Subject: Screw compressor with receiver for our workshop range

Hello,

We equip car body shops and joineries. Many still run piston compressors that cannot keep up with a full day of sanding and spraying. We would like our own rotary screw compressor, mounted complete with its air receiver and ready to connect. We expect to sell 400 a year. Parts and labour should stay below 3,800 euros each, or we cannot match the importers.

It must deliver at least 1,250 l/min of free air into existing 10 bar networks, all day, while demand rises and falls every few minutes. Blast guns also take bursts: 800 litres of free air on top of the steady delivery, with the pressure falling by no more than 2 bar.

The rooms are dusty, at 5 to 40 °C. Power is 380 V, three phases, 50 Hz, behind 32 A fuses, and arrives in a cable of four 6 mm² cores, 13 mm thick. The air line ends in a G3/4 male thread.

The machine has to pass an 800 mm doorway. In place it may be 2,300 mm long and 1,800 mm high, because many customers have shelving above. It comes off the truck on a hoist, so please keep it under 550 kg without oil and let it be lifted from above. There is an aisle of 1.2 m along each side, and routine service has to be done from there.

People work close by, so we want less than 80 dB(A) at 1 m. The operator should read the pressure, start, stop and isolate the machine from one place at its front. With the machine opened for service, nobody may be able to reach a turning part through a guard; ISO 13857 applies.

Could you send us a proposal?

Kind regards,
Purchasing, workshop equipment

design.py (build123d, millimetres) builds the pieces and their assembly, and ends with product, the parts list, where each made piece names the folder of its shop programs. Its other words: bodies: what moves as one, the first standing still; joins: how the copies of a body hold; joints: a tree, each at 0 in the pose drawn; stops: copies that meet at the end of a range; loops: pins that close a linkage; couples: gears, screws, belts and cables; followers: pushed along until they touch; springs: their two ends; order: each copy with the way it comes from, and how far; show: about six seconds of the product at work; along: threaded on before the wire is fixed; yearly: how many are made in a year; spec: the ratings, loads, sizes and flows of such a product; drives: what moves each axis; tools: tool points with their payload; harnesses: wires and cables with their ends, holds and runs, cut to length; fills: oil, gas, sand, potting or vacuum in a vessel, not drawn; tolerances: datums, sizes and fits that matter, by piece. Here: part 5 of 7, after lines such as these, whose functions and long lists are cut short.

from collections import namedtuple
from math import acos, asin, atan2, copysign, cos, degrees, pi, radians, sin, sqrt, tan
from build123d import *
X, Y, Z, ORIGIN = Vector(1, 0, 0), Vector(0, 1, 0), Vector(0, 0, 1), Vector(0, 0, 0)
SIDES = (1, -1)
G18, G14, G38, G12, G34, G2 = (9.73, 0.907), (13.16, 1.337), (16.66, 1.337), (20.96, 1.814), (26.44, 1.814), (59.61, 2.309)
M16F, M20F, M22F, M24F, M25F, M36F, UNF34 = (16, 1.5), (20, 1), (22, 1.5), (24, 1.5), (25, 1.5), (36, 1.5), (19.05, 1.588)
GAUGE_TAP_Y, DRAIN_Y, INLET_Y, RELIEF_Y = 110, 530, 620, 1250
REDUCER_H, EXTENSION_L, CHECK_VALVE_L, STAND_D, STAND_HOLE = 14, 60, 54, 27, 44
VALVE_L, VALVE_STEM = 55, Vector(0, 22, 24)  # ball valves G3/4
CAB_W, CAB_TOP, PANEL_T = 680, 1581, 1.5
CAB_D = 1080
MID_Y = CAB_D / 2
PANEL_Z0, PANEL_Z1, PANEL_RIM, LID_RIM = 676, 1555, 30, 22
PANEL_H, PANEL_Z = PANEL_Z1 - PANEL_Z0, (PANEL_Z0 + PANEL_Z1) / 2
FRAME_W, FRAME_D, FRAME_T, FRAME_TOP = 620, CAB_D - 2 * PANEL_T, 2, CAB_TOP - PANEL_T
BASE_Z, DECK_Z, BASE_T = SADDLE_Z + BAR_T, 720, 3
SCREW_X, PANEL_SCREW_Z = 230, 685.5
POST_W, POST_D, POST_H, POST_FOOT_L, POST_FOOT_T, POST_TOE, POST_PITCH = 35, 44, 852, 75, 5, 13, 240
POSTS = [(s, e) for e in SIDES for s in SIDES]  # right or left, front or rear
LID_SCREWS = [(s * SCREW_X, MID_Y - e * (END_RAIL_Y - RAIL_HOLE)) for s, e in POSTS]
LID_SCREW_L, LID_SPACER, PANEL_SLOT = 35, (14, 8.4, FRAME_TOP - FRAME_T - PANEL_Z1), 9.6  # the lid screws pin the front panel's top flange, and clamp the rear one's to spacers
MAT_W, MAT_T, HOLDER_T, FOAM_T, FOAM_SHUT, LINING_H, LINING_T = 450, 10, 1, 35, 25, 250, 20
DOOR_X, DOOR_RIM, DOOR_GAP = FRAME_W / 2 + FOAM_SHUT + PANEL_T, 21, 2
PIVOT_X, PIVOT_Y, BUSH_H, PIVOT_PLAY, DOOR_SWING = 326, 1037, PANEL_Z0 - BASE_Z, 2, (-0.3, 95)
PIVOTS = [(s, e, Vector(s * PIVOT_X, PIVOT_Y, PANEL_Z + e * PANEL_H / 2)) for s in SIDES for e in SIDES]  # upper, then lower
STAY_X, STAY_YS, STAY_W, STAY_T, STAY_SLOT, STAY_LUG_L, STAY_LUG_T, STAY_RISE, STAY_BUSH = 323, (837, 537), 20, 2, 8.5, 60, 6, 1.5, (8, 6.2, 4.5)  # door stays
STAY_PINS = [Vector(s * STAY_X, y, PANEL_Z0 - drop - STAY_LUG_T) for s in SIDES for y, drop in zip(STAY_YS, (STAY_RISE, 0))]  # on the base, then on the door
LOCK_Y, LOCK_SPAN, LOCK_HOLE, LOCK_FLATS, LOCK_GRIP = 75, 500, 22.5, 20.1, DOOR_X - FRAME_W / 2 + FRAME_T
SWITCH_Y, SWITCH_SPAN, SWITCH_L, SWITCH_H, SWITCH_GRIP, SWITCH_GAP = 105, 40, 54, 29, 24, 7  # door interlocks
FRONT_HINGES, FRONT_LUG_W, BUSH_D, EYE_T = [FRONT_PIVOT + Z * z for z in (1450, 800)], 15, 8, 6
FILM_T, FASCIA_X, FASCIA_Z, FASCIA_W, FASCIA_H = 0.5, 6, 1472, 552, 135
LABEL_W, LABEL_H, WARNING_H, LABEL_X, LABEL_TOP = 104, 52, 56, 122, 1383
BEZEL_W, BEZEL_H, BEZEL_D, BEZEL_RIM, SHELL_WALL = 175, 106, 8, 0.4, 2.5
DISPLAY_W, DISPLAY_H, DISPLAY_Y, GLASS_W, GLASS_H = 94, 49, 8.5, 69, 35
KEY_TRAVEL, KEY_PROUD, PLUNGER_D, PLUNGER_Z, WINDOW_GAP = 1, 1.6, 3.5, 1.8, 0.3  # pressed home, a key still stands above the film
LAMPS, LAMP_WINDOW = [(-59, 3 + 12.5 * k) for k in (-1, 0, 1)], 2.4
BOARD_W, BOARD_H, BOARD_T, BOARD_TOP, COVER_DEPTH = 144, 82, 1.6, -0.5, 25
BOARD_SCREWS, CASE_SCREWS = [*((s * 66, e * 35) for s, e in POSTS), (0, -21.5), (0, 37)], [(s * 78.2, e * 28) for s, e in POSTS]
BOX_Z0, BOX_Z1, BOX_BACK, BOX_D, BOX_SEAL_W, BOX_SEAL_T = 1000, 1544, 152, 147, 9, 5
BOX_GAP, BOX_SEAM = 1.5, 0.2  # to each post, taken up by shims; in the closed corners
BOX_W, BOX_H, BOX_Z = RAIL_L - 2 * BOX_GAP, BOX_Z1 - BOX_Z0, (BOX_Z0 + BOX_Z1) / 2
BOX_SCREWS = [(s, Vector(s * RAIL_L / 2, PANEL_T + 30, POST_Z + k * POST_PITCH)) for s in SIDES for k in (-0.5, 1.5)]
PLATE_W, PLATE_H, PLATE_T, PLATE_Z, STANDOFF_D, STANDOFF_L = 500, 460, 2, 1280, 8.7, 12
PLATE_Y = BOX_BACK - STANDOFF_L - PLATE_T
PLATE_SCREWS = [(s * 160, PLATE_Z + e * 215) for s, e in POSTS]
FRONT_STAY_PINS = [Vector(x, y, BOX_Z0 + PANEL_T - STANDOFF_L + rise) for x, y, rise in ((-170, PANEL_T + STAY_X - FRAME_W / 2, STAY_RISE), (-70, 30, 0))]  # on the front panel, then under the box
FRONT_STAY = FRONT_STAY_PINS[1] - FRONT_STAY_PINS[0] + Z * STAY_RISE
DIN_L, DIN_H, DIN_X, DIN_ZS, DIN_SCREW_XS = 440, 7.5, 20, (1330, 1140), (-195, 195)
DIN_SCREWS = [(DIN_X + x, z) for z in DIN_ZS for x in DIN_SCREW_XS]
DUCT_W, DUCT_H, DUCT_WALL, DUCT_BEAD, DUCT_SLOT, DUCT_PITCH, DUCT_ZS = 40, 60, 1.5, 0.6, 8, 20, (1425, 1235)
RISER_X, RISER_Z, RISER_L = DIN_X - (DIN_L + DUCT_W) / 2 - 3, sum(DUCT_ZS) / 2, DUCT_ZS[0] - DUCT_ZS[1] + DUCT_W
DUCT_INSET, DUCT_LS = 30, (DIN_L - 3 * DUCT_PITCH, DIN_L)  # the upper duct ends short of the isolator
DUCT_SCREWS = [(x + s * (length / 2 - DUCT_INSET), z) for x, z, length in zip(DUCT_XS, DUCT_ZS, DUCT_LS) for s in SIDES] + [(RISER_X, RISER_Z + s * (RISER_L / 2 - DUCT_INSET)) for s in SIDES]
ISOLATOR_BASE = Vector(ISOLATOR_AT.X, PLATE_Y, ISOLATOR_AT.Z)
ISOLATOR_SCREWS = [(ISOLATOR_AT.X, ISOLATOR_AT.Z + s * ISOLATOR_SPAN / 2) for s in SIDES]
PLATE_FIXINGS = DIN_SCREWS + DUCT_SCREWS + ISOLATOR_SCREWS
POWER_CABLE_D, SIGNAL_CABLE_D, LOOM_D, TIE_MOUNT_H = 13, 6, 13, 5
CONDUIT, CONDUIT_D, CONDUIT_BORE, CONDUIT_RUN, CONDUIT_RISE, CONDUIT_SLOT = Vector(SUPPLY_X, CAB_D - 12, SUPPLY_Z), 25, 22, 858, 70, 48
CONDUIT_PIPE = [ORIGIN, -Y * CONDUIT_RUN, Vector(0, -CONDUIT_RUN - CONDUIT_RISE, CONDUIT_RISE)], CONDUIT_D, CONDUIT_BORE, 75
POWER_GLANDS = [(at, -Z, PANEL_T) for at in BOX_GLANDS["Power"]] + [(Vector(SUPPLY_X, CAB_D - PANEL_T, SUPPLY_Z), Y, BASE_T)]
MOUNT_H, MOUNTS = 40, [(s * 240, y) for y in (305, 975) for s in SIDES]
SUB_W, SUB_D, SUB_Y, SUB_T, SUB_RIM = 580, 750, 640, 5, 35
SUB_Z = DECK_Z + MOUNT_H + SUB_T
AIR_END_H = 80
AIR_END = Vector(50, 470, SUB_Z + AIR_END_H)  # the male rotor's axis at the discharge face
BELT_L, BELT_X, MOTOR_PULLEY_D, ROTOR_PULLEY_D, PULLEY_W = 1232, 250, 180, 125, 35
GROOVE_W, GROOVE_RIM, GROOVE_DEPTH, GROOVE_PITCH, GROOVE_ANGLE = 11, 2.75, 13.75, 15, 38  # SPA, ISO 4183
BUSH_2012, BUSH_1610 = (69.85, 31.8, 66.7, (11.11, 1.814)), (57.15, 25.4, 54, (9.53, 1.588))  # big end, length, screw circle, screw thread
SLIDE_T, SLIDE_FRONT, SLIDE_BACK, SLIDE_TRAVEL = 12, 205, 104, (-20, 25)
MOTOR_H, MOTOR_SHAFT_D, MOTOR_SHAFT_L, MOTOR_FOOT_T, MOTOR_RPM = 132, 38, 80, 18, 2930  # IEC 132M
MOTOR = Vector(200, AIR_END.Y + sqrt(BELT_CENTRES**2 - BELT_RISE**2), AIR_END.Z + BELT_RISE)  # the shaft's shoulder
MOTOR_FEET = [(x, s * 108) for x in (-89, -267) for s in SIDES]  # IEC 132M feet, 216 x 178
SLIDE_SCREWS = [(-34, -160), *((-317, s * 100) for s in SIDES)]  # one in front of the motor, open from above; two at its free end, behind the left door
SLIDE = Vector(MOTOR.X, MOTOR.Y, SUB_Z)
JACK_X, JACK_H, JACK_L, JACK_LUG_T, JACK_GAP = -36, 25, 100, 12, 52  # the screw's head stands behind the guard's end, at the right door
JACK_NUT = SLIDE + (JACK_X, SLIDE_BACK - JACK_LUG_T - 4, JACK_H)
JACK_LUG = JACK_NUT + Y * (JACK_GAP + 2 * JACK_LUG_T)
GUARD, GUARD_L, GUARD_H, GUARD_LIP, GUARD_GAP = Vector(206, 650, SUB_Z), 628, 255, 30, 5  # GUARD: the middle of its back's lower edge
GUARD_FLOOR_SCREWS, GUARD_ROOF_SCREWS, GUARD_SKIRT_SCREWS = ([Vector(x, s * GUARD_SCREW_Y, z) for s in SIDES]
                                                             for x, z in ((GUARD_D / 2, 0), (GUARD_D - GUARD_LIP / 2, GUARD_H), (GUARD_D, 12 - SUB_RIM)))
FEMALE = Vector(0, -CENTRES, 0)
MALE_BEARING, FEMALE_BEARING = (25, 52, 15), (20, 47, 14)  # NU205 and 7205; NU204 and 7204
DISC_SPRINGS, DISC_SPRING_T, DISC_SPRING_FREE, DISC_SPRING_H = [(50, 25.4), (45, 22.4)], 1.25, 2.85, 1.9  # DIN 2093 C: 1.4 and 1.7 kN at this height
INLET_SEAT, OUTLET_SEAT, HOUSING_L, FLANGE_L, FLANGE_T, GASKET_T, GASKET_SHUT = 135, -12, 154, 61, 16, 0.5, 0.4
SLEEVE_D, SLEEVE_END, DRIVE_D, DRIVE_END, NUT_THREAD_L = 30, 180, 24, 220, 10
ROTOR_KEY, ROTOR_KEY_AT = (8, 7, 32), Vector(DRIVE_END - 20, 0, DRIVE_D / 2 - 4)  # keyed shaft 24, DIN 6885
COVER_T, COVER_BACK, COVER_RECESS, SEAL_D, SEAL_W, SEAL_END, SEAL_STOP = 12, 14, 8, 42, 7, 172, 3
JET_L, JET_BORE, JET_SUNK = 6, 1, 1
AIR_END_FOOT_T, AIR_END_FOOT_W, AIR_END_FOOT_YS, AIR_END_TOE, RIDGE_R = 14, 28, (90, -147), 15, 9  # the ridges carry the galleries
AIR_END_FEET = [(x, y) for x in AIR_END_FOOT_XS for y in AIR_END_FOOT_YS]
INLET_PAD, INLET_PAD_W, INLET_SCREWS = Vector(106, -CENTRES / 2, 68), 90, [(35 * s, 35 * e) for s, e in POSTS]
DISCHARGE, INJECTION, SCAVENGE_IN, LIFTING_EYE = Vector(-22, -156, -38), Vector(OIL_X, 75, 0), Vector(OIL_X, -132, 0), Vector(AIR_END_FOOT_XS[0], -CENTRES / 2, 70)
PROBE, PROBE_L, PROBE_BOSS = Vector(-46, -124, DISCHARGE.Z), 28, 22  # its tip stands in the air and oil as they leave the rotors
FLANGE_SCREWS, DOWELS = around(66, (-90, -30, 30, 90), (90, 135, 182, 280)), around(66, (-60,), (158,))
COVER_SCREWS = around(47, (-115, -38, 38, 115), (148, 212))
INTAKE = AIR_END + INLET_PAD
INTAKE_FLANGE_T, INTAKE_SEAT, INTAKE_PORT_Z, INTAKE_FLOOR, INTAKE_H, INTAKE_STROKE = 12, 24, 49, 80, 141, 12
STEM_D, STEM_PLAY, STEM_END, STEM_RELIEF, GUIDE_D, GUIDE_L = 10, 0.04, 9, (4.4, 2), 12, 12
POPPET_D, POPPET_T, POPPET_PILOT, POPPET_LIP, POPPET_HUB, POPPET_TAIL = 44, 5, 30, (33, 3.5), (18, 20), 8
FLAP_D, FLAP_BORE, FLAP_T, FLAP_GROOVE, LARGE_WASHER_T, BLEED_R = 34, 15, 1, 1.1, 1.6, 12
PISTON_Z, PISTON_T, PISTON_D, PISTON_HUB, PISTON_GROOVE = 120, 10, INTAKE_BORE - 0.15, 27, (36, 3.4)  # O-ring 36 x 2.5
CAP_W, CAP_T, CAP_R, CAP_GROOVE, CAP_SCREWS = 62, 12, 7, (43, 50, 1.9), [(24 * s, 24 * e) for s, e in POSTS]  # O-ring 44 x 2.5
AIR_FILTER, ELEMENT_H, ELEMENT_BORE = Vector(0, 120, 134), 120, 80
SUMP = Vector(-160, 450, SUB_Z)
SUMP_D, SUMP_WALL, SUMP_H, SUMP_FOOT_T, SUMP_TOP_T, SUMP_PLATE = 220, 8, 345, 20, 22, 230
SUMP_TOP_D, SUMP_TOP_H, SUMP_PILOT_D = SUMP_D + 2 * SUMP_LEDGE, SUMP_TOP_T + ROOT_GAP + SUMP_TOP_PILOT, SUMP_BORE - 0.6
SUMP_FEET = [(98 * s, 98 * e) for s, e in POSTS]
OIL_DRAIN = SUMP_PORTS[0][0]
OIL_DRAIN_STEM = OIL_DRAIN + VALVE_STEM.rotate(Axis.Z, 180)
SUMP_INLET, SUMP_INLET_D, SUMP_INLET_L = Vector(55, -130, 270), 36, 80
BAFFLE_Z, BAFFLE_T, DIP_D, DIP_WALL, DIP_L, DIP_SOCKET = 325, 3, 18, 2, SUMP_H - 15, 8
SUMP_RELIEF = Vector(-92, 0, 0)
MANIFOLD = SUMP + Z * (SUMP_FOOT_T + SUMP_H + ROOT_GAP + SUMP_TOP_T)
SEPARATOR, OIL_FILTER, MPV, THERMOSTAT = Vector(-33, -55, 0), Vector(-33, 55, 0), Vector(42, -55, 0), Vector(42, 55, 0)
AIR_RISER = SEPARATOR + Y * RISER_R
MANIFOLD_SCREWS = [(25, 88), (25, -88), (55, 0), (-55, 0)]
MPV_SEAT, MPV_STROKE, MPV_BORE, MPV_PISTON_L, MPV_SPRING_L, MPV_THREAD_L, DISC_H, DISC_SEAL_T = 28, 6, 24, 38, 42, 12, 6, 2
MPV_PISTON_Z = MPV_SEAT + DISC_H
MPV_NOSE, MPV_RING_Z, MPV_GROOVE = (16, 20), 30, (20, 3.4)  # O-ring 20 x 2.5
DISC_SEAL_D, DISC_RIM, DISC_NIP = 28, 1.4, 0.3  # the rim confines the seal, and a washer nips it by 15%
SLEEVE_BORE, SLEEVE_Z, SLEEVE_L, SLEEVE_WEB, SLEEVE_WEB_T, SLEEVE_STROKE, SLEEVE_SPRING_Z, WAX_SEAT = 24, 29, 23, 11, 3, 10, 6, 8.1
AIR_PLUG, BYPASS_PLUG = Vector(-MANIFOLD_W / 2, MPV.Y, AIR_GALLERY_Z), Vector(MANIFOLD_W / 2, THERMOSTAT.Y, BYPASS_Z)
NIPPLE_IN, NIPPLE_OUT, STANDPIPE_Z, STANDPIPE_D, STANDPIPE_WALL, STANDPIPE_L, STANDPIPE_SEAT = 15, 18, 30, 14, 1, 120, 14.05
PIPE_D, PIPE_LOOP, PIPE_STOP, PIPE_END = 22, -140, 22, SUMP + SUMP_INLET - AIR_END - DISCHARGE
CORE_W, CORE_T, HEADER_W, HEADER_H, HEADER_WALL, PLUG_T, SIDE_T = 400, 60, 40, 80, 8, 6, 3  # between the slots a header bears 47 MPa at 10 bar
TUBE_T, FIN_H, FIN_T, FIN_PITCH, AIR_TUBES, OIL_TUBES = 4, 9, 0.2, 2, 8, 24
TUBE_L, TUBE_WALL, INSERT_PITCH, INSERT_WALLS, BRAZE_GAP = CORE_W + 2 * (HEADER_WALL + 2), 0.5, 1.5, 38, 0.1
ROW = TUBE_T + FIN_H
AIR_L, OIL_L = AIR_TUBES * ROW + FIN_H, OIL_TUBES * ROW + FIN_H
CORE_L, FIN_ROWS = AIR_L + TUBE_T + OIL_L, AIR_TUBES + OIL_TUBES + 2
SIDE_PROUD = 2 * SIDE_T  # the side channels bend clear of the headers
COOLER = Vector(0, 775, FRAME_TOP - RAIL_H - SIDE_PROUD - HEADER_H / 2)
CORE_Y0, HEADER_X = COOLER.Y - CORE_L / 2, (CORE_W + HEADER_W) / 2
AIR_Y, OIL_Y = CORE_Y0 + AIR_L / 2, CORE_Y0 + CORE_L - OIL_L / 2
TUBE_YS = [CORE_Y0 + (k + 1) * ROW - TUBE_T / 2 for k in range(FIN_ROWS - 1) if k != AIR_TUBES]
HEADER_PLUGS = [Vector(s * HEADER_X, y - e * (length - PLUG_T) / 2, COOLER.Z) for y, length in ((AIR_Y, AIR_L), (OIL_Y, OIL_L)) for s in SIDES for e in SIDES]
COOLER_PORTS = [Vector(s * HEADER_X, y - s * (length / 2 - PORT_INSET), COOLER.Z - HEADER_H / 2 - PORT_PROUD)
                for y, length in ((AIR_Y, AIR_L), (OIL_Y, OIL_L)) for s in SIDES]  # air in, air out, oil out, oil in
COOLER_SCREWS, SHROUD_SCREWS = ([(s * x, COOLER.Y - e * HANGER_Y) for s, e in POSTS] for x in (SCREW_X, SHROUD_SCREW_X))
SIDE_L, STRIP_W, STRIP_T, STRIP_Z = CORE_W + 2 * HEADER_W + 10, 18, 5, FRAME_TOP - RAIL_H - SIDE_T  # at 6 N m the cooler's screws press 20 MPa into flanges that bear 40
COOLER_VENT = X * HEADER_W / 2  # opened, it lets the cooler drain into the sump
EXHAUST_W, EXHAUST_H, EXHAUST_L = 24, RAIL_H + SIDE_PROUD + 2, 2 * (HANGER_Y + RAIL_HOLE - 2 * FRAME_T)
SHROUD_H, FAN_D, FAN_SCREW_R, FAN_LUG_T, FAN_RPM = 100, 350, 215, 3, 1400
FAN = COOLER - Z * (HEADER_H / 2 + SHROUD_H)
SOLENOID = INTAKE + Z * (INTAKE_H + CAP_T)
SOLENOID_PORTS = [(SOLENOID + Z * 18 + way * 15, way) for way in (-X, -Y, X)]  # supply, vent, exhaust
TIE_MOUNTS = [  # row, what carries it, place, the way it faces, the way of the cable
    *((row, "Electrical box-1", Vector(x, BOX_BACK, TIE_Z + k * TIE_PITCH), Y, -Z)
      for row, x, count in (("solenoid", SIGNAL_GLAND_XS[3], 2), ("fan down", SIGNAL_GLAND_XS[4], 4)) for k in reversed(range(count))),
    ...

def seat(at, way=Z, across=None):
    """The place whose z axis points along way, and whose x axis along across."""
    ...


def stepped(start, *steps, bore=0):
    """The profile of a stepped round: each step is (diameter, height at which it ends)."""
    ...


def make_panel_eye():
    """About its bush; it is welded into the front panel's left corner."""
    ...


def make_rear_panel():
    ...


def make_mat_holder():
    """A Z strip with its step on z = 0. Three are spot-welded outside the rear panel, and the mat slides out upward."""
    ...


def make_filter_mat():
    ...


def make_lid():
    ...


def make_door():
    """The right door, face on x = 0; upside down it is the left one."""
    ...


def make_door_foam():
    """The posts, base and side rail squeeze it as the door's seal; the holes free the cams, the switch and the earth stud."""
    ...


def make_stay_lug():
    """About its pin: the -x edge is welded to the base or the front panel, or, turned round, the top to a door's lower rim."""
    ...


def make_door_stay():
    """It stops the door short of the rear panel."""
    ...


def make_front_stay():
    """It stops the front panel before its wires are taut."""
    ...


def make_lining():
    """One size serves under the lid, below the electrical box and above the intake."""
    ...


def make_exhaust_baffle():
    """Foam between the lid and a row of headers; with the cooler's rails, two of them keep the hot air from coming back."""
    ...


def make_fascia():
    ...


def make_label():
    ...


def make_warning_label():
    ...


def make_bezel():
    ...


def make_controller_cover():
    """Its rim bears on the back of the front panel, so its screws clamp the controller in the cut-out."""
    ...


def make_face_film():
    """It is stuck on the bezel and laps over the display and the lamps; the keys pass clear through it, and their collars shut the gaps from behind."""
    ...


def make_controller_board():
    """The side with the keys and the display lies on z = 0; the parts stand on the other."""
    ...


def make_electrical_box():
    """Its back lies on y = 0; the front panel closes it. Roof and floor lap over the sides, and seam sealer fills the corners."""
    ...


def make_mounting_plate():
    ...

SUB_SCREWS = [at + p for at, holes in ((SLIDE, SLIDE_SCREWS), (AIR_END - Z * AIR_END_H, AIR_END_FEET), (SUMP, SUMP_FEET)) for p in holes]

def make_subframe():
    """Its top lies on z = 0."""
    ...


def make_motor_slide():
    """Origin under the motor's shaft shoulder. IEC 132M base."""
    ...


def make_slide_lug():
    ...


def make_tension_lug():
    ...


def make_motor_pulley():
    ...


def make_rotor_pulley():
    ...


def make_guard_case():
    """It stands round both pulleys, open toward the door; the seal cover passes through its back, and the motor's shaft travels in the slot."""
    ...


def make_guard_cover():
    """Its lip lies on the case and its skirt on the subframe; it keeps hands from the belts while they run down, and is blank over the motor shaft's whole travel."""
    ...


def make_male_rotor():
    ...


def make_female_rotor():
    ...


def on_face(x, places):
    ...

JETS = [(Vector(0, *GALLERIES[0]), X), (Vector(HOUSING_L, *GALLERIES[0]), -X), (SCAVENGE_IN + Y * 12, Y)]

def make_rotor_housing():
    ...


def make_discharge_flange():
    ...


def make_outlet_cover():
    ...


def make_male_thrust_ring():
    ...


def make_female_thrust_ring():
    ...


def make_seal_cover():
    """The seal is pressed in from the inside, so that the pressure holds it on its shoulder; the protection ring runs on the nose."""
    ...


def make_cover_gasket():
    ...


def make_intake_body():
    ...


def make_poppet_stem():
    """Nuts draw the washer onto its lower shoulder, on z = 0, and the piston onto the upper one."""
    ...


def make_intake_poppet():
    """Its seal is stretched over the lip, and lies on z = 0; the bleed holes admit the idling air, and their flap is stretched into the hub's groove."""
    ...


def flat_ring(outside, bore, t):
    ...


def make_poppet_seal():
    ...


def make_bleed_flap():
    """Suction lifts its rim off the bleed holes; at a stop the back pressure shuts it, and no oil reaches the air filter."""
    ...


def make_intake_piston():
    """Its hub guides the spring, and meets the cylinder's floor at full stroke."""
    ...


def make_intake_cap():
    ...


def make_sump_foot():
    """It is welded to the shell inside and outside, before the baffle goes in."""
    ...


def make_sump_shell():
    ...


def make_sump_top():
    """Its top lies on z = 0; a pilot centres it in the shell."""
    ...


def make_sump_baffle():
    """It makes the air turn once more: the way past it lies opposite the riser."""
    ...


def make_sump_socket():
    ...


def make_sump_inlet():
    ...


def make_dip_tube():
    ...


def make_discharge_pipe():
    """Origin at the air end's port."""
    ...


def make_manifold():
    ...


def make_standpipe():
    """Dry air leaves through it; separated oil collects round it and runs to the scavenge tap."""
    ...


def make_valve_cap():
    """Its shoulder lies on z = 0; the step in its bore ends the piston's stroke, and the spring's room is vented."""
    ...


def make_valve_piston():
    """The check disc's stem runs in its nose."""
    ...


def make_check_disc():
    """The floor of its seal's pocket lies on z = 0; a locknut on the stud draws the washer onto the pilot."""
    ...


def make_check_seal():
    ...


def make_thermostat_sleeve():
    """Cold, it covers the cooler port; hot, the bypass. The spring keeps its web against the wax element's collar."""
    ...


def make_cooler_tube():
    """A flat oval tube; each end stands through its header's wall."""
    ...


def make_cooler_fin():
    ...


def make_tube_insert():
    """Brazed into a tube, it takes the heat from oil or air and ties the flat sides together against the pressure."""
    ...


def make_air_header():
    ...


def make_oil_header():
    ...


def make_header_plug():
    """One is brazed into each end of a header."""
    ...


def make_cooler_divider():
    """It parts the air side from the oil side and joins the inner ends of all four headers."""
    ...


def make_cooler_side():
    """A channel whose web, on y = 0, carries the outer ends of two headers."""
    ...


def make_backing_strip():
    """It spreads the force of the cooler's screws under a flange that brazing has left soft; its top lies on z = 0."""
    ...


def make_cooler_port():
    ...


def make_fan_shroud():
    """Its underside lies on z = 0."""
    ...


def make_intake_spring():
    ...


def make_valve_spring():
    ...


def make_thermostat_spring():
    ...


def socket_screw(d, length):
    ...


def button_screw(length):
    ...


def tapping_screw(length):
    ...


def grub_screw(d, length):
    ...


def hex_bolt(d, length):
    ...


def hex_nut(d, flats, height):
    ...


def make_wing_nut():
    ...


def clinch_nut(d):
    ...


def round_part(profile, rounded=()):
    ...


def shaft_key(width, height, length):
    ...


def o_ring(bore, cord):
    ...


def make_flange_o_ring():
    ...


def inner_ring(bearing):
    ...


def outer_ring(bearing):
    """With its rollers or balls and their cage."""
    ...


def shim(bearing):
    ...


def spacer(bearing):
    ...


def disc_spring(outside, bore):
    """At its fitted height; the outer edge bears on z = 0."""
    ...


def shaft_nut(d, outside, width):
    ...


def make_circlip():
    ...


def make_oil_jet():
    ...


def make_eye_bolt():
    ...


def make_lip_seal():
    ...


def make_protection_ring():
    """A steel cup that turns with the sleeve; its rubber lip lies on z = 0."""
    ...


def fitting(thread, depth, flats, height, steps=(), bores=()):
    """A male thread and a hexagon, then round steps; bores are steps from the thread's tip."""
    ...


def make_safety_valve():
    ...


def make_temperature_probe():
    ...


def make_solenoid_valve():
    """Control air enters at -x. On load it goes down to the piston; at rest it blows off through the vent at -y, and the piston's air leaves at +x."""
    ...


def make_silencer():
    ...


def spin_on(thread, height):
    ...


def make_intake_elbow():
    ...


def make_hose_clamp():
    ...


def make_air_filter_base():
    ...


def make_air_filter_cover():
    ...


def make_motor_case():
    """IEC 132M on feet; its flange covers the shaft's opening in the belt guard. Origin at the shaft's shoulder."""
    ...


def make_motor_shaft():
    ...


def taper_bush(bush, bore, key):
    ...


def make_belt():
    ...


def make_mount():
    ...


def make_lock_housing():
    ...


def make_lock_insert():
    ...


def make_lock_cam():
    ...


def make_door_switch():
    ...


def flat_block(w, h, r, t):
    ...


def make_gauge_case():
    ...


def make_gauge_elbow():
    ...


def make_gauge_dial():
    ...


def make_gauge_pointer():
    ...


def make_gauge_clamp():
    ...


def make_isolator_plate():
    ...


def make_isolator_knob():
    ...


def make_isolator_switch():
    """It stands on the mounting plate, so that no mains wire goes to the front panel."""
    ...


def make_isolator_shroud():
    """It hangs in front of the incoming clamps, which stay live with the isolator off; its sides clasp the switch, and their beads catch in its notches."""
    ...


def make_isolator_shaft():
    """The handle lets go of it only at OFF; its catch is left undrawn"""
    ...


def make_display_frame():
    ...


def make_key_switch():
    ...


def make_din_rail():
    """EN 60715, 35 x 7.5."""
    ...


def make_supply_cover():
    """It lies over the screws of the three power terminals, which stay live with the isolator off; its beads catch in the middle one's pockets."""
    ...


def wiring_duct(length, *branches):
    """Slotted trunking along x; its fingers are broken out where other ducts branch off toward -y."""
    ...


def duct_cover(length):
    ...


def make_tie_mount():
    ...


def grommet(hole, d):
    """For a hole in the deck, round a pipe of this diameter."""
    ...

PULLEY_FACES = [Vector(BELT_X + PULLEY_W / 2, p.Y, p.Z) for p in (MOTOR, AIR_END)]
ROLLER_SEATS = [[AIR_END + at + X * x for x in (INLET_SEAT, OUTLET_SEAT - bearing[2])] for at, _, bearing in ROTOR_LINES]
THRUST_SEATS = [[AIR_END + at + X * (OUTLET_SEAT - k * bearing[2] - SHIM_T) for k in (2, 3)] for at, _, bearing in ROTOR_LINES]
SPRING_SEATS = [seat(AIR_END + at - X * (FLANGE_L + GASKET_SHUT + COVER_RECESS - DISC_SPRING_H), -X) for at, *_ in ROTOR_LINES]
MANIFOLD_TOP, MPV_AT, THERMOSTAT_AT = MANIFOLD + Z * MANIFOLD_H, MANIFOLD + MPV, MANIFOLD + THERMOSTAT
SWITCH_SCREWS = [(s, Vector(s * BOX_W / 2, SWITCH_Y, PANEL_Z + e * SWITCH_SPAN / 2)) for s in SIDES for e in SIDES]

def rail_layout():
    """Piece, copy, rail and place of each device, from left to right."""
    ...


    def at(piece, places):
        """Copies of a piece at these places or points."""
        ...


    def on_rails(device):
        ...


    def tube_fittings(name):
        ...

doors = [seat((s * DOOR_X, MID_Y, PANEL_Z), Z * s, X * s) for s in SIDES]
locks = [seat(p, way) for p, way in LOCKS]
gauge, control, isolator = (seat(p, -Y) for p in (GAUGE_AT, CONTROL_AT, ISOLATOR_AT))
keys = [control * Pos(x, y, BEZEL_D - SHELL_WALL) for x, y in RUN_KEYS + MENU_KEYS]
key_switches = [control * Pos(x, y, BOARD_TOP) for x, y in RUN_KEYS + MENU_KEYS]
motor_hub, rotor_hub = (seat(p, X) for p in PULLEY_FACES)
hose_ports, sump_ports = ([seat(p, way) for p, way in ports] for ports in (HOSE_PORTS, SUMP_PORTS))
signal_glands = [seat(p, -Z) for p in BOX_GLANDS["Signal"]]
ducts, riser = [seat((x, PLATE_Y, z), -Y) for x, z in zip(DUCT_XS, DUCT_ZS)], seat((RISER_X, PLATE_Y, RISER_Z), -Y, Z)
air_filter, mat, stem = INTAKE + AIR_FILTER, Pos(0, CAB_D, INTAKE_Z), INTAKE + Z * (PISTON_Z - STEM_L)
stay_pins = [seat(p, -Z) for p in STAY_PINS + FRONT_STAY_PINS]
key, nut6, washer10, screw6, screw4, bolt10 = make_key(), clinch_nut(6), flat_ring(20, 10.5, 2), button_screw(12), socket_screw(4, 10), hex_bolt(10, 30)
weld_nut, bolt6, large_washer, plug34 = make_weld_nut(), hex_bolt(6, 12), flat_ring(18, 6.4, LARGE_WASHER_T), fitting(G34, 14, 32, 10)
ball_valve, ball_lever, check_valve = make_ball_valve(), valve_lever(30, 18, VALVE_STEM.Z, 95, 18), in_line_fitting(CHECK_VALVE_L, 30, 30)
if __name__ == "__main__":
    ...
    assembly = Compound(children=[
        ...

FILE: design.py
        *at(make_panel_eye(), [p + Z * BUSH_H for p in FRONT_HINGES]),  # Panel eye
        seat((0, CAB_D, PANEL_Z), Z, -X) * make_rear_panel(),  # Rear panel-1
        *at(screw6, [seat((s * SCREW_X, MID_Y - e * MID_Y, PANEL_SCREW_Z), Y * -e) for s, e in POSTS]),  # Panel screw
        *at(nut6, [seat((s * SCREW_X, MID_Y - e * (FRAME_D / 2 - BASE_T), PANEL_SCREW_Z), Y * e) for s, e in POSTS]),  # Panel nut
        *at(nut6, [seat((x, y, PANEL_Z1 - PANEL_T), -Z) for x, y in LID_SCREWS[2:]]),  # Top nut
        *at(make_mat_holder(), [mat * Rot(0, 90 * k, 0) * Pos(0, 0, MAT_W / 2) for k in (1, 2, 3)]),  # Mat holder
        mat * make_filter_mat(),  # Filter mat-1
        Pos(0, MID_Y, CAB_TOP) * make_lid(),  # Lid-1
        *at(button_screw(LID_SCREW_L), [(x, y, CAB_TOP) for x, y in LID_SCREWS]),  # Lid screw
        *at(make_lining(), [seat((0, PANEL_T, DECK_Z + POST_FOOT_T + 1 + LINING_H / 2), Y), seat((0, CAB_D - PANEL_T, 1380), -Y), seat((0, 370, FRAME_TOP), -Z)]),  # Lining
        *at(make_exhaust_baffle(), [(s * (CORE_W + EXHAUST_W) / 2, COOLER.Y, FRAME_TOP) for s in SIDES]),  # Exhaust baffle
        *at(make_door(), doors),  # Door
        *at(make_door_foam(), [door * Pos(-PANEL_T, 0, 0) for door in doors]),  # Door foam
        *at(round_part(stepped(-EYE_T, (BUSH_D, 0), (14, BUSH_H), bore=6.1)), [seat(p, Z * e) for _, e, p in PIVOTS] + [seat(p + Z * BUSH_H, -Z) for p in FRONT_HINGES]),  # Pivot bush
        *at(make_stay_lug(), [seat(p, Z, X * p.X * e) for p, e in zip(STAY_PINS, SIDES * 2)] + [seat(FRONT_STAY_PINS[0], Z, Y)]),  # Stay lug
        *at(make_door_stay(), [(base.X, base.Y, door.Z - STAY_BUSH[2]) for base, door in zip(STAY_PINS[::2], STAY_PINS[1::2])]),  # Door stay

        seat(FRONT_STAY_PINS[0] - Z * STAY_BUSH[2], Z, Z.cross(FRONT_STAY)) * make_front_stay(),  # Front stay-1
        *at(flat_ring(*STAY_BUSH), stay_pins),  # Stay bush
        *at(large_washer, [pin * Pos(0, 0, STAY_BUSH[2]) for pin in stay_pins]),  # Stay washer
        *at(bolt6, [pin * Pos(0, 0, STAY_BUSH[2] + LARGE_WASHER_T) for pin in stay_pins]),  # Stay screw
        *at(make_lock_housing(), locks),  # Lock housing
        *at(make_lock_insert(), locks),  # Lock insert
        *at(hex_nut(M22F[0], 27, 5), [lock * Pos(0, 0, -PANEL_T - 5) for lock in locks]),  # Lock nut
        *at(make_lock_cam(), locks),  # Lock cam
        *at(bolt6, [lock * seat((0, 0, -LOCK_GRIP - 3), -Z) for lock in locks]),  # Cam screw
        *at(flat_block(26, 40, 3, POST_W + FOAM_SHUT - SWITCH_H - SWITCH_GAP), [seat((s * (DOOR_X - PANEL_T), SWITCH_Y, PANEL_Z), X * -s) for s in SIDES]),  # Door magnet
        *at(make_door_switch(), [seat((s * BOX_W / 2, SWITCH_Y, PANEL_Z), X * s) for s in SIDES]),  # Door switch
        *at(socket_screw(4, 30), [seat(p + X * s * SWITCH_GRIP, X * s) for s, p in SWITCH_SCREWS]),  # Switch screw
        *at(clinch_nut(4), [seat(p - X * s * PANEL_T, X * -s) for s, p in SWITCH_SCREWS]),  # Switch nut

        Pos(FASCIA_X, 0, FASCIA_Z) * make_fascia(),  # Fascia-1
        seat((LABEL_X, 0, LABEL_TOP), -Y) * make_label(),  # Label-1
        seat((LABEL_X + LABEL_W, 0, LABEL_TOP), -Y) * make_warning_label(),  # Warning label-1
        gauge * make_gauge_case(),  # Gauge case-1
        gauge * make_gauge_dial(),  # Gauge dial-1
        gauge * make_gauge_pointer(),  # Gauge pointer-1
        gauge * Pos(0, 0, 3) * flat_ring(58, 0, 2),  # Gauge window-1
        gauge * make_gauge_clamp(),  # Gauge clamp-1
        *at(screw4, [gauge * seat((0, s * 20, -30), -Z) for s in SIDES]),  # Gauge screw
        gauge * make_gauge_elbow(),  # Gauge elbow-1
        isolator * make_isolator_plate(),  # Isolator plate-1
        isolator * make_isolator_knob(),  # Isolator knob-1
        isolator * Pos(0, 0, -FILM_T - PANEL_T - 5) * hex_nut(M22F[0], 27, 5),  # Isolator nut-1
        seat(ISOLATOR_BASE, -Y) * make_isolator_switch(),  # Isolator switch-1
        seat(ISOLATOR_BASE, -Y) * make_isolator_shaft(),  # Isolator shaft-1
        seat(ISOLATOR_BASE, -Y) * make_isolator_shroud(),  # Isolator shroud-1
        seat(next(p for _, copy, _, p in rail_layout() if copy == "Power terminal-2"), -Y) * make_supply_cover(),  # Supply cover-1
        *at(socket_screw(4, 30), [seat((x, PLATE_Y - SWITCH_GRIP, z), -Y) for x, z in ISOLATOR_SCREWS]),  # Isolator screw
        control * make_bezel(),  # Bezel-1
        control * Pos(0, 0, BEZEL_D) * make_face_film(),  # Face film-1
        control * make_controller_cover(),  # Controller cover-1
        control * seat(Z * BOARD_TOP, -Z) * make_controller_board(),  # Controller board-1
        control * Pos(0, DISPLAY_Y, 0) * make_display_frame(),  # Display frame-1
        control * Pos(0, DISPLAY_Y, BEZEL_D - 2.5) * flat_block(GLASS_W, GLASS_H, 0.5, 2),  # Display glass-1
        keys[0] * key,  # Start key-1
        keys[1] * key,  # Stop key-1
        *at(key, keys[2:]),  # Menu key
        *at(make_key_switch(), key_switches),  # Key switch
        *at(round_part(stepped(PLUNGER_Z, (PLUNGER_D, 5))), key_switches),  # Key plunger
        *at(round_part(stepped(0, (4.5, 4), (3, BEZEL_D - BOARD_TOP))), [control * Pos(x, y, BOARD_TOP) for x, y in LAMPS]),  # Lamp
        *at(tapping_screw(6.5), [control * seat((x, y, BOARD_TOP - BOARD_T), -Z) for x, y in BOARD_SCREWS]),  # Board screw
        *at(tapping_screw(9.5), [control * seat((x, y, -FILM_T - PANEL_T - SHELL_WALL), -Z) for x, y in CASE_SCREWS]),  # Controller screw

        Pos(0, BOX_BACK, BOX_Z) * make_electrical_box(),  # Electrical box-1
        *at(flat_ring(18, 6.4, BOX_GAP), [seat(p, X * -s) for s, p in BOX_SCREWS]),  # Box shim
        *at(screw6, [seat(p - X * s * (BOX_GAP + PANEL_T), X * -s) for s, p in BOX_SCREWS]),  # Box screw
        *at(flat_ring(STANDOFF_D, 6, STANDOFF_L), [seat((x, BOX_BACK, z), -Y) for x, z in PLATE_SCREWS] + [seat(FRONT_STAY_PINS[1] + Z * STANDOFF_L, -Z)]),  # Standoff
        Pos(0, PLATE_Y, PLATE_Z) * make_mounting_plate(),  # Mounting plate-1
        *at(clinch_nut(4), [seat((x, PLATE_Y + PLATE_T, z), Y) for x, z in PLATE_FIXINGS]),  # Plate nut
        *at(screw6, [seat((x, PLATE_Y, z), -Y) for x, z in PLATE_SCREWS]),  # Plate screw
        *at(make_din_rail(), [seat((DIN_X, PLATE_Y, z), -Y) for z in DIN_ZS]),  # DIN rail
        *at(screw4, [seat((x, PLATE_Y - 1, z), -Y) for x, z in DIN_SCREWS]),  # DIN rail screw
        ducts[0] * wiring_duct(DUCT_LS[0]),  # Upper duct-1
        ducts[0] * duct_cover(DUCT_LS[0]),  # Upper duct cover-1
        ducts[1] * wiring_duct(DUCT_LS[1]),  # Duct-1
        ducts[1] * duct_cover(DUCT_LS[1]),  # Duct cover-1
        riser * wiring_duct(RISER_L, *(z - RISER_Z for z in DUCT_ZS)),  # Riser duct-1
        riser * duct_cover(RISER_L),  # Riser cover-1
        *at(screw4, [seat((x, PLATE_Y - DUCT_WALL, z), -Y) for x, z in DUCT_SCREWS]),  # Duct screw
        *on_rails("Contactor"),  # Contactor
        *on_rails("Overload relay"),  # Overload relay
        *on_rails("Fan contactor"),  # Fan contactor
        *on_rails("Fan breaker"),  # Fan breaker
        *on_rails("Phase monitor"),  # Phase monitor
        *on_rails("Safety relay"),  # Safety relay
        *on_rails("Fuse holder"),  # Fuse holder
        *on_rails("Transformer"),  # Transformer
        *on_rails("Terminal"),  # Terminal
        *on_rails("Power terminal"),  # Power terminal
        *on_rails("Earth terminal"),  # Earth terminal
        *on_rails("End clamp"),  # End clamp
        *at(fitting(M25F, 10, 29, 5, [(24, 8), (30, 26), (24, 30)], [(POWER_CABLE_D, 30)]), [seat(p, way) for p, way, _ in POWER_GLANDS]),  # Power gland
        *at(hex_nut(M25F[0], 32, 5), [seat(p - way * t, -way) for p, way, t in POWER_GLANDS[:2]]),  # Power gland nut
        seat(POWER_GLANDS[2][0] - Y * BASE_T, -Y) * hex_nut(M25F[0], 32, 5),  # Gland weld nut-1
        *at(fitting(M16F, 8, 19, 3.5, [(15, 5.5), (21, 20), (16, 25)], [(SIGNAL_CABLE_D, 25)]), signal_glands),  # Signal gland
        *at(hex_nut(M16F[0], 22, 5), [gland * seat((0, 0, -PANEL_T), -Z) for gland in signal_glands]),  # Signal gland nut
        seat(CONDUIT + CONDUIT_PIPE[0][-1], (Z - Y).normalized()) * round_part(stepped(-10, (CONDUIT_BORE, 0), (CONDUIT_D + 2, 2.5), bore=POWER_CABLE_D)),  # Grommet-1
        *at(grommet(STAND_HOLE, STAND_D), [(0, y, DECK_Z) for y in (GAUGE_TAP_Y, INLET_Y)]),  # Pipe grommet
        *at(make_tie_mount(), [seat(p, face, face.cross(along)) for _, _, p, face, along in TIE_MOUNTS]),  # Tie mount

        *at(make_mount(), [(x, y, DECK_Z) for x, y in MOUNTS]),  # Vibration mount
        Pos(0, SUB_Y, SUB_Z) * make_subframe(),  # Subframe-1
        *at(washer10, [(x, y, SUB_Z) for x, y in MOUNTS]),  # Mount washer
        *at(hex_bolt(10, 16), [(x, y, SUB_Z + 2) for x, y in MOUNTS]),  # Mount screw
        *at(weld_nut, [seat(p - Z * SUB_T, -Z) for p in SUB_SCREWS]),  # Subframe weld nut
        Pos(JACK_LUG) * make_tension_lug(),  # Tension lug-1
        seat(JACK_LUG + Y * 0.2, Y) * hex_bolt(12, JACK_L),  # Tension screw-1
        *at(hex_nut(12, 18, 10.8), [seat(JACK_LUG - Y * (JACK_LUG_T + 10.8 * k), -Y) for k in (0, 1)]),  # Tension locknut
        Pos(SLIDE) * make_motor_slide(),  # Motor slide-1
        Pos(JACK_NUT) * make_slide_lug(),  # Slide lug-1
        *at(washer10, [SLIDE + (x, y, SLIDE_T) for x, y in SLIDE_SCREWS]),  # Slide washer
        *at(bolt10, [SLIDE + (x, y, SLIDE_T + 2) for x, y in SLIDE_SCREWS]),  # Slide screw
        Pos(MOTOR) * make_motor_case(),  # Motor case-1
        Pos(MOTOR) * make_motor_shaft(),  # Motor shaft-1
        *at(washer10, [SLIDE + (x, y, SLIDE_T + MOTOR_FOOT_T) for x, y in MOTOR_FEET]),  # Motor washer
        *at(bolt10, [SLIDE + (x, y, SLIDE_T + MOTOR_FOOT_T + 2) for x, y in MOTOR_FEET]),  # Motor screw
        Pos(MOTOR + (MOTOR_SHAFT_L / 2, 0, MOTOR_SHAFT_D / 2 - 5)) * shaft_key(10, 8, 70),  # Motor key-1
        motor_hub * make_motor_pulley(),  # Motor pulley-1
        motor_hub * taper_bush(BUSH_2012, MOTOR_SHAFT_D, 10),  # Motor bush-1
        *at(grub_screw(BUSH_2012[3][0], 2 * BUSH_2012[3][0]), [motor_hub * Pos(s * BUSH_2012[2] / 2, 0, 0) for s in SIDES]),  # Motor bush screw
        Pos(AIR_END + ROTOR_KEY_AT) * shaft_key(*ROTOR_KEY),  # Rotor key-1
        rotor_hub * make_rotor_pulley(),  # Rotor pulley-1
        rotor_hub * taper_bush(BUSH_1610, DRIVE_D, 8),  # Rotor bush-1
        *at(grub_screw(BUSH_1610[3][0], 2 * BUSH_1610[3][0]), [rotor_hub * Pos(s * BUSH_1610[2] / 2, 0, 0) for s in SIDES]),  # Rotor bush screw
        *at(make_belt(), [seat((BELT_X - s * GROOVE_PITCH / 2, MOTOR.Y, MOTOR.Z), X, PULLEY_FACES[0] - PULLEY_FACES[1]) for s in SIDES]),  # Belt
        Pos(GUARD) * make_guard_case(),  # Guard case-1
        *at(nut6, [seat(GUARD + p - Z * PANEL_T, -Z) for p in GUARD_ROOF_SCREWS]),  # Guard nut
        Pos(GUARD) * make_guard_cover(),  # Guard cover-1
        *at(screw6, [seat(GUARD + p + way * PANEL_T, way) for places, way in ((GUARD_FLOOR_SCREWS + GUARD_ROOF_SCREWS, Z), (GUARD_SKIRT_SCREWS, X)) for p in places]),  # Guard screw

        Pos(AIR_END) * make_rotor_housing(),  # Rotor housing-1
        Pos(AIR_END) * make_male_rotor(),  # Male rotor-1
        Pos(AIR_END + FEMALE) * make_female_rotor(),  # Female rotor-1
        Pos(AIR_END) * make_discharge_flange(),  # Discharge flange-1
        seat(AIR_END - X * 0.95, X) * make_flange_o_ring(),  # Flange O-ring-1
        *at(flat_ring(6, 0, 16), [seat(AIR_END + (-8, y, z), X) for y, z in DOWELS]),  # Dowel
        *at(socket_screw(8, 30), [seat(AIR_END + (-FLANGE_T, y, z), -X) for y, z in FLANGE_SCREWS]),  # Flange screw
        *at(inner_ring(MALE_BEARING), [seat(p, X) for p in ROLLER_SEATS[0]]),  # Male roller inner
        *at(outer_ring(MALE_BEARING), [seat(p, X) for p in ROLLER_SEATS[0]]),  # Male roller outer
        *at(inner_ring(FEMALE_BEARING), [seat(p, X) for p in ROLLER_SEATS[1]]),  # Female roller inner
        *at(outer_ring(FEMALE_BEARING), [seat(p, X) for p in ROLLER_SEATS[1]]),  # Female roller outer
        seat(ROLLER_SEATS[0][1], -X) * shim(MALE_BEARING),  # Male shim-1
        seat(ROLLER_SEATS[1][1], -X) * shim(FEMALE_BEARING),  # Female shim-1
        seat(ROLLER_SEATS[0][1], -X) * spacer(MALE_BEARING),  # Male spacer-1
        seat(ROLLER_SEATS[1][1], -X) * spacer(FEMALE_BEARING),  # Female spacer-1
        *at(inner_ring(MALE_BEARING), [seat(p, X) for p in THRUST_SEATS[0]]),  # Male thrust inner
        *at(outer_ring(MALE_BEARING), [seat(p, X) for p in THRUST_SEATS[0]]),  # Male thrust outer
        *at(inner_ring(FEMALE_BEARING), [seat(p, X) for p in THRUST_SEATS[1]]),  # Female thrust inner
        *at(outer_ring(FEMALE_BEARING), [seat(p, X) for p in THRUST_SEATS[1]]),  # Female thrust outer
        seat(THRUST_SEATS[0][1], -X) * shaft_nut(25, 38, 7),  # Male locknut-1
        seat(THRUST_SEATS[1][1], -X) * shaft_nut(20, 32, 6),  # Female locknut-1
        SPRING_SEATS[0] * make_male_thrust_ring(),  # Male thrust ring-1
        SPRING_SEATS[1] * make_female_thrust_ring(),  # Female thrust ring-1
        SPRING_SEATS[0] * disc_spring(*DISC_SPRINGS[0]),  # Male disc spring-1
        SPRING_SEATS[1] * disc_spring(*DISC_SPRINGS[1]),  # Female disc spring-1
        *at(make_cover_gasket(), [AIR_END + X * x for x in (HOUSING_L, -FLANGE_L - GASKET_T)]),  # Cover gasket
        Pos(AIR_END + X * (HOUSING_L + GASKET_T)) * make_seal_cover(),  # Seal cover-1
        seat(AIR_END - X * (FLANGE_L + GASKET_SHUT), -Z, -X) * make_outlet_cover(),  # Outlet cover-1
        *at(socket_screw(6, 25), [seat(AIR_END + p, X * s) for s, x in zip(SIDES, (HOUSING_L + GASKET_T, FLANGE_L + GASKET_SHUT)) for p in on_face(s * (x + COVER_T), COVER_SCREWS)]),  # Cover screw
        seat(ROLLER_SEATS[1][0] + X * FEMALE_BEARING[2], X) * make_circlip(),  # Circlip-1
        *at(make_oil_jet(), [seat(AIR_END + p + way * JET_SUNK, way) for p, way in JETS]),  # Oil jet
        Pos(AIR_END + LIFTING_EYE) * make_eye_bolt(),  # Eye bolt-1
        seat(AIR_END + PROBE, -X) * make_temperature_probe(),  # Temperature probe-1
        seat(AIR_END + X * SLEEVE_END, -X) * flat_ring(SLEEVE_D, MALE_BEARING[0], SLEEVE_END - INLET_SEAT - MALE_BEARING[2]),  # Shaft sleeve-1
        seat(AIR_END + X * (SEAL_END - SEAL_W), X) * make_lip_seal(),  # Lip seal-1
        seat(AIR_END + X * (SEAL_END + SEAL_STOP), X) * make_protection_ring(),  # Protection ring-1
        *at(washer10, [AIR_END + (x, y, AIR_END_FOOT_T - AIR_END_H) for x, y in AIR_END_FEET]),  # Air end washer
        *at(bolt10, [AIR_END + (x, y, AIR_END_FOOT_T - AIR_END_H + 2) for x, y in AIR_END_FEET]),  # Air end screw

        Pos(INTAKE) * make_intake_body(),  # Intake body-1
        Pos(INTAKE + Z * 1.15) * o_ring(62, 3),  # Intake O-ring-1
        *at(socket_screw(8, 25), [INTAKE + (x, y, INTAKE_FLANGE_T) for x, y in INLET_SCREWS]),  # Intake screw
        Pos(INTAKE + Z * (INTAKE_SEAT - DISC_SEAL_T)) * make_intake_poppet(),  # Intake poppet-1
        Pos(INTAKE + Z * (INTAKE_SEAT - DISC_SEAL_T)) * make_poppet_seal(),  # Poppet seal-1
        seat(INTAKE + Z * (INTAKE_SEAT - DISC_SEAL_T - POPPET_T), -Z) * make_bleed_flap(),  # Bleed flap-1
        Pos(stem) * flat_ring(GUIDE_D, STEM_D, POPPET_HUB[1]),  # Poppet bush-1
        seat(stem, -Z) * large_washer,  # Stem washer-1
        Pos(stem) * make_poppet_stem(),  # Poppet stem-1
        seat(INTAKE + Z * INTAKE_FLOOR, -Z) * flat_ring(GUIDE_D, STEM_D, GUIDE_L),  # Stem bush-1
        Pos(INTAKE + Z * INTAKE_FLOOR) * make_intake_spring(),  # Intake spring-1
        Pos(INTAKE + Z * PISTON_Z) * make_intake_piston(),  # Intake piston-1
        Pos(INTAKE + Z * (PISTON_Z + PISTON_T / 2)) * o_ring(36, 2.5),  # Intake piston O-ring-1
        *at(hex_nut(6, 10, 7), [INTAKE + Z * (PISTON_Z + PISTON_T), seat(stem - Z * LARGE_WASHER_T, -Z)]),  # Stem nut
        Pos(INTAKE + Z * INTAKE_H) * make_intake_cap(),  # Intake cap-1
        Pos(INTAKE + Z * (INTAKE_H + 0.95)) * o_ring(44, 2.5),  # Intake cap O-ring-1
        *at(socket_screw(6, 25), [SOLENOID + p for p in CAP_SCREWS]),  # Intake cap screw
        Pos(SOLENOID) * make_solenoid_valve(),  # Solenoid valve-1
        seat(*SOLENOID_PORTS[2]) * make_silencer(),  # Silencer-1
        Pos(INTAKE) * make_intake_elbow(),  # Intake elbow-1
        *at(make_hose_clamp(), [seat(INTAKE + (0, 52, INTAKE_PORT_Z), Y), air_filter - Z * 12]),  # Hose clamp
        Pos(air_filter) * make_air_filter_base(),  # Air filter base-1
        Pos(air_filter + Z * 5) * flat_ring(128, ELEMENT_BORE, ELEMENT_H),  # Air filter element-1
        Pos(air_filter + Z * 5) * make_air_filter_cover(),  # Air filter cover-1
        Pos(air_filter + Z * (ELEMENT_H + 8)) * make_wing_nut(),  # Wing nut-1

        Pos(SUMP) * make_sump_foot(),  # Sump foot-1
        Pos(SUMP + Z * SUMP_FOOT_T) * make_sump_shell(),  # Sump shell-1
        Pos(SUMP + Z * BAFFLE_Z) * make_sump_baffle(),  # Sump baffle-1
        Pos(MANIFOLD) * make_sump_top(),  # Sump top-1
        seat(THERMOSTAT_AT - Z * (SUMP_TOP_H - DIP_SOCKET), -Z) * make_dip_tube(),  # Dip tube-1
        seat(SUMP + SUMP_INLET, -Y) * make_sump_inlet(),  # Sump inlet-1
        *at(make_sump_socket(), sump_ports),  # Sump socket
        seat(OIL_DRAIN, Z, -X) * ball_valve,  # Oil drain valve-1
        seat(OIL_DRAIN_STEM, Z, -X) * ball_lever,  # Oil drain lever-1
        *at(plug34, [seat(OIL_DRAIN - Y * VALVE_L, -Y), sump_ports[2], MANIFOLD_TOP + THERMOSTAT]),  # Oil plug
        sump_ports[1] * fitting(G34, 10, 32, 8, [(26, 10)], [(18, 3), (21, 8), (19, 10)]),  # Sight glass-1
        sump_ports[1] * Pos(0, 0, 3) * flat_ring(21, 0, 5),  # Sight glass window-1
        Pos(MANIFOLD + SUMP_RELIEF) * make_safety_valve(),  # Sump safety valve-1
        *at(washer10, [SUMP + (x, y, SUMP_FOOT_T) for x, y in SUMP_FEET]),  # Sump washer
        *at(hex_bolt(10, 40), [SUMP + (x, y, SUMP_FOOT_T + 2) for x, y in SUMP_FEET]),  # Sump screw
        *at(fitting(G34, 15, 32, 10, [(28, 18), (38, 38)], [(18, PIPE_STOP), (PIPE_D, 38)]), [seat(p, -Y) for p in (AIR_END + DISCHARGE, SUMP + SUMP_INLET)]),  # Pipe coupling
        Pos(AIR_END + DISCHARGE) * make_discharge_pipe(),  # Discharge pipe-1

        Pos(MANIFOLD) * make_manifold(),  # Manifold-1
        *at(o_ring(20, 2.5), [MANIFOLD + p + Z * 0.95 for p in (AIR_RISER, THERMOSTAT)]),  # Manifold O-ring
        *at(socket_screw(8, 80), [MANIFOLD_TOP + p for p in MANIFOLD_SCREWS]),  # Manifold screw
        seat(MANIFOLD + AIR_PLUG, -X) * grub_screw(G38[0], 10),  # Air gallery plug-1
        seat(MANIFOLD + BYPASS_PLUG, X) * grub_screw(G14[0], 10),  # Bypass plug-1
        Pos(MANIFOLD + SEPARATOR + Z * STANDPIPE_Z) * make_standpipe(),  # Standpipe-1
        Pos(MANIFOLD_TOP + SEPARATOR) * round_part(stepped(-NIPPLE_IN, (M24F[0], NIPPLE_OUT), bore=18)),  # Separator nipple-1
        Pos(MANIFOLD_TOP + SEPARATOR) * spin_on(M24F, 212),  # Separator-1
        Pos(MANIFOLD_TOP + OIL_FILTER) * round_part(stepped(-NIPPLE_IN, (UNF34[0], NIPPLE_OUT), bore=12)),  # Oil filter nipple-1
        Pos(MANIFOLD_TOP + OIL_FILTER) * spin_on(UNF34, 142),  # Oil filter-1
        Pos(MPV_AT + Z * MPV_SEAT) * make_check_seal(),  # Check seal-1
        Pos(MPV_AT + Z * (MPV_SEAT + DISC_SEAL_T)) * make_check_disc(),  # Check disc-1
        seat(MPV_AT + Z * (MPV_SEAT + DISC_NIP), -Z) * large_washer,  # Check washer-1
        seat(MPV_AT + Z * (MPV_SEAT + DISC_NIP - LARGE_WASHER_T), -Z) * hex_nut(6, 10, 6),  # Check nut-1
        Pos(MPV_AT + Z * MPV_PISTON_Z) * make_valve_piston(),  # Valve piston-1
        Pos(MPV_AT + Z * (MPV_PISTON_Z + MPV_RING_Z)) * o_ring(20, 2.5),  # Valve piston O-ring-1
        Pos(MPV_AT + Z * (MPV_PISTON_Z + MPV_PISTON_L)) * make_valve_spring(),  # Valve spring-1
        Pos(MANIFOLD_TOP + MPV) * make_valve_cap(),  # Valve cap-1
        Pos(MANIFOLD_TOP + MPV - Z * 1.3) * o_ring(33, 2),  # Valve cap O-ring-1
        Pos(THERMOSTAT_AT + Z * SLEEVE_SPRING_Z) * make_thermostat_spring(),  # Thermostat spring-1

        Pos(THERMOSTAT_AT + Z * SLEEVE_Z) * make_thermostat_sleeve(),  # Thermostat sleeve-1
        Pos(THERMOSTAT_AT + Z * (SLEEVE_Z + SLEEVE_WEB + SLEEVE_WEB_T)) * round_part(stepped(-18, (8, 0), (10, 4), (7, 13))[:-1] + [(1.55, 13), (1.55, -9), (0, -9)]),  # Wax element-1
        Pos(THERMOSTAT_AT + Z * (SLEEVE_Z + SLEEVE_WEB + SLEEVE_WEB_T)) * round_part(stepped(-9, (3, 13))),  # Wax element pin-1
        *tube_fittings("Push-in fitting"),  # Push-in fitting
        *tube_fittings("Tube coupling"),  # Tube coupling
        *tube_fittings("Vent orifice"),  # Vent orifice
        *tube_fittings("Scavenge check"),  # Scavenge check

        *at(make_cooler_side(), [seat(COOLER - Y * e * CORE_L / 2, Z, X * -e) for e in SIDES]),  # Cooler side
        *at(make_cooler_fin(), [seat(((FIN_PITCH - CORE_W) / 2, CORE_Y0 + k * ROW, COOLER.Z + CORE_T / 2), Y) for k in range(FIN_ROWS)]),  # Cooler fin
        *at(make_cooler_tube(), [(0, y, COOLER.Z) for y in TUBE_YS]),  # Cooler tube
        *at(make_tube_insert(), [seat((-TUBE_L / 2, y - TUBE_T / 2 + TUBE_WALL, COOLER.Z - (INSERT_WALLS - 1) * INSERT_PITCH / 2), Y, Z) for y in TUBE_YS]),  # Tube insert
        Pos(0, CORE_Y0 + AIR_L + TUBE_T / 2, COOLER.Z) * make_cooler_divider(),  # Cooler divider-1
        *at(make_air_header(), [seat((s * HEADER_X, AIR_Y, COOLER.Z), Z, X * s) for s in SIDES]),  # Air header
        *at(make_oil_header(), [seat((s * HEADER_X, OIL_Y, COOLER.Z), Z, X * s) for s in SIDES]),  # Oil header
        *at(make_header_plug(), HEADER_PLUGS),  # Header plug
        *at(make_cooler_port(), [seat(p, -Z) for p in COOLER_PORTS]),  # Cooler port
        *at(fitting(G18, 8, 14, 6), [seat(Vector(s * HEADER_X, OIL_Y, COOLER.Z) + COOLER_VENT * s, X * s) for s in SIDES]),  # Cooler vent plug
        *at(make_backing_strip(), [(0, y, STRIP_Z) for _, y in COOLER_SCREWS[::2]]),  # Backing strip
        *at(hex_bolt(6, 16), [seat((x, y, STRIP_Z - STRIP_T), -Z) for x, y in COOLER_SCREWS]),  # Cooler screw
        Pos(FAN) * make_fan_shroud(),  # Fan shroud-1
        *at(nut6, [(x, y, FAN.Z + SHROUD_H - SIDE_PROUD + SIDE_T) for x, y in SHROUD_SCREWS]),  # Shroud nut
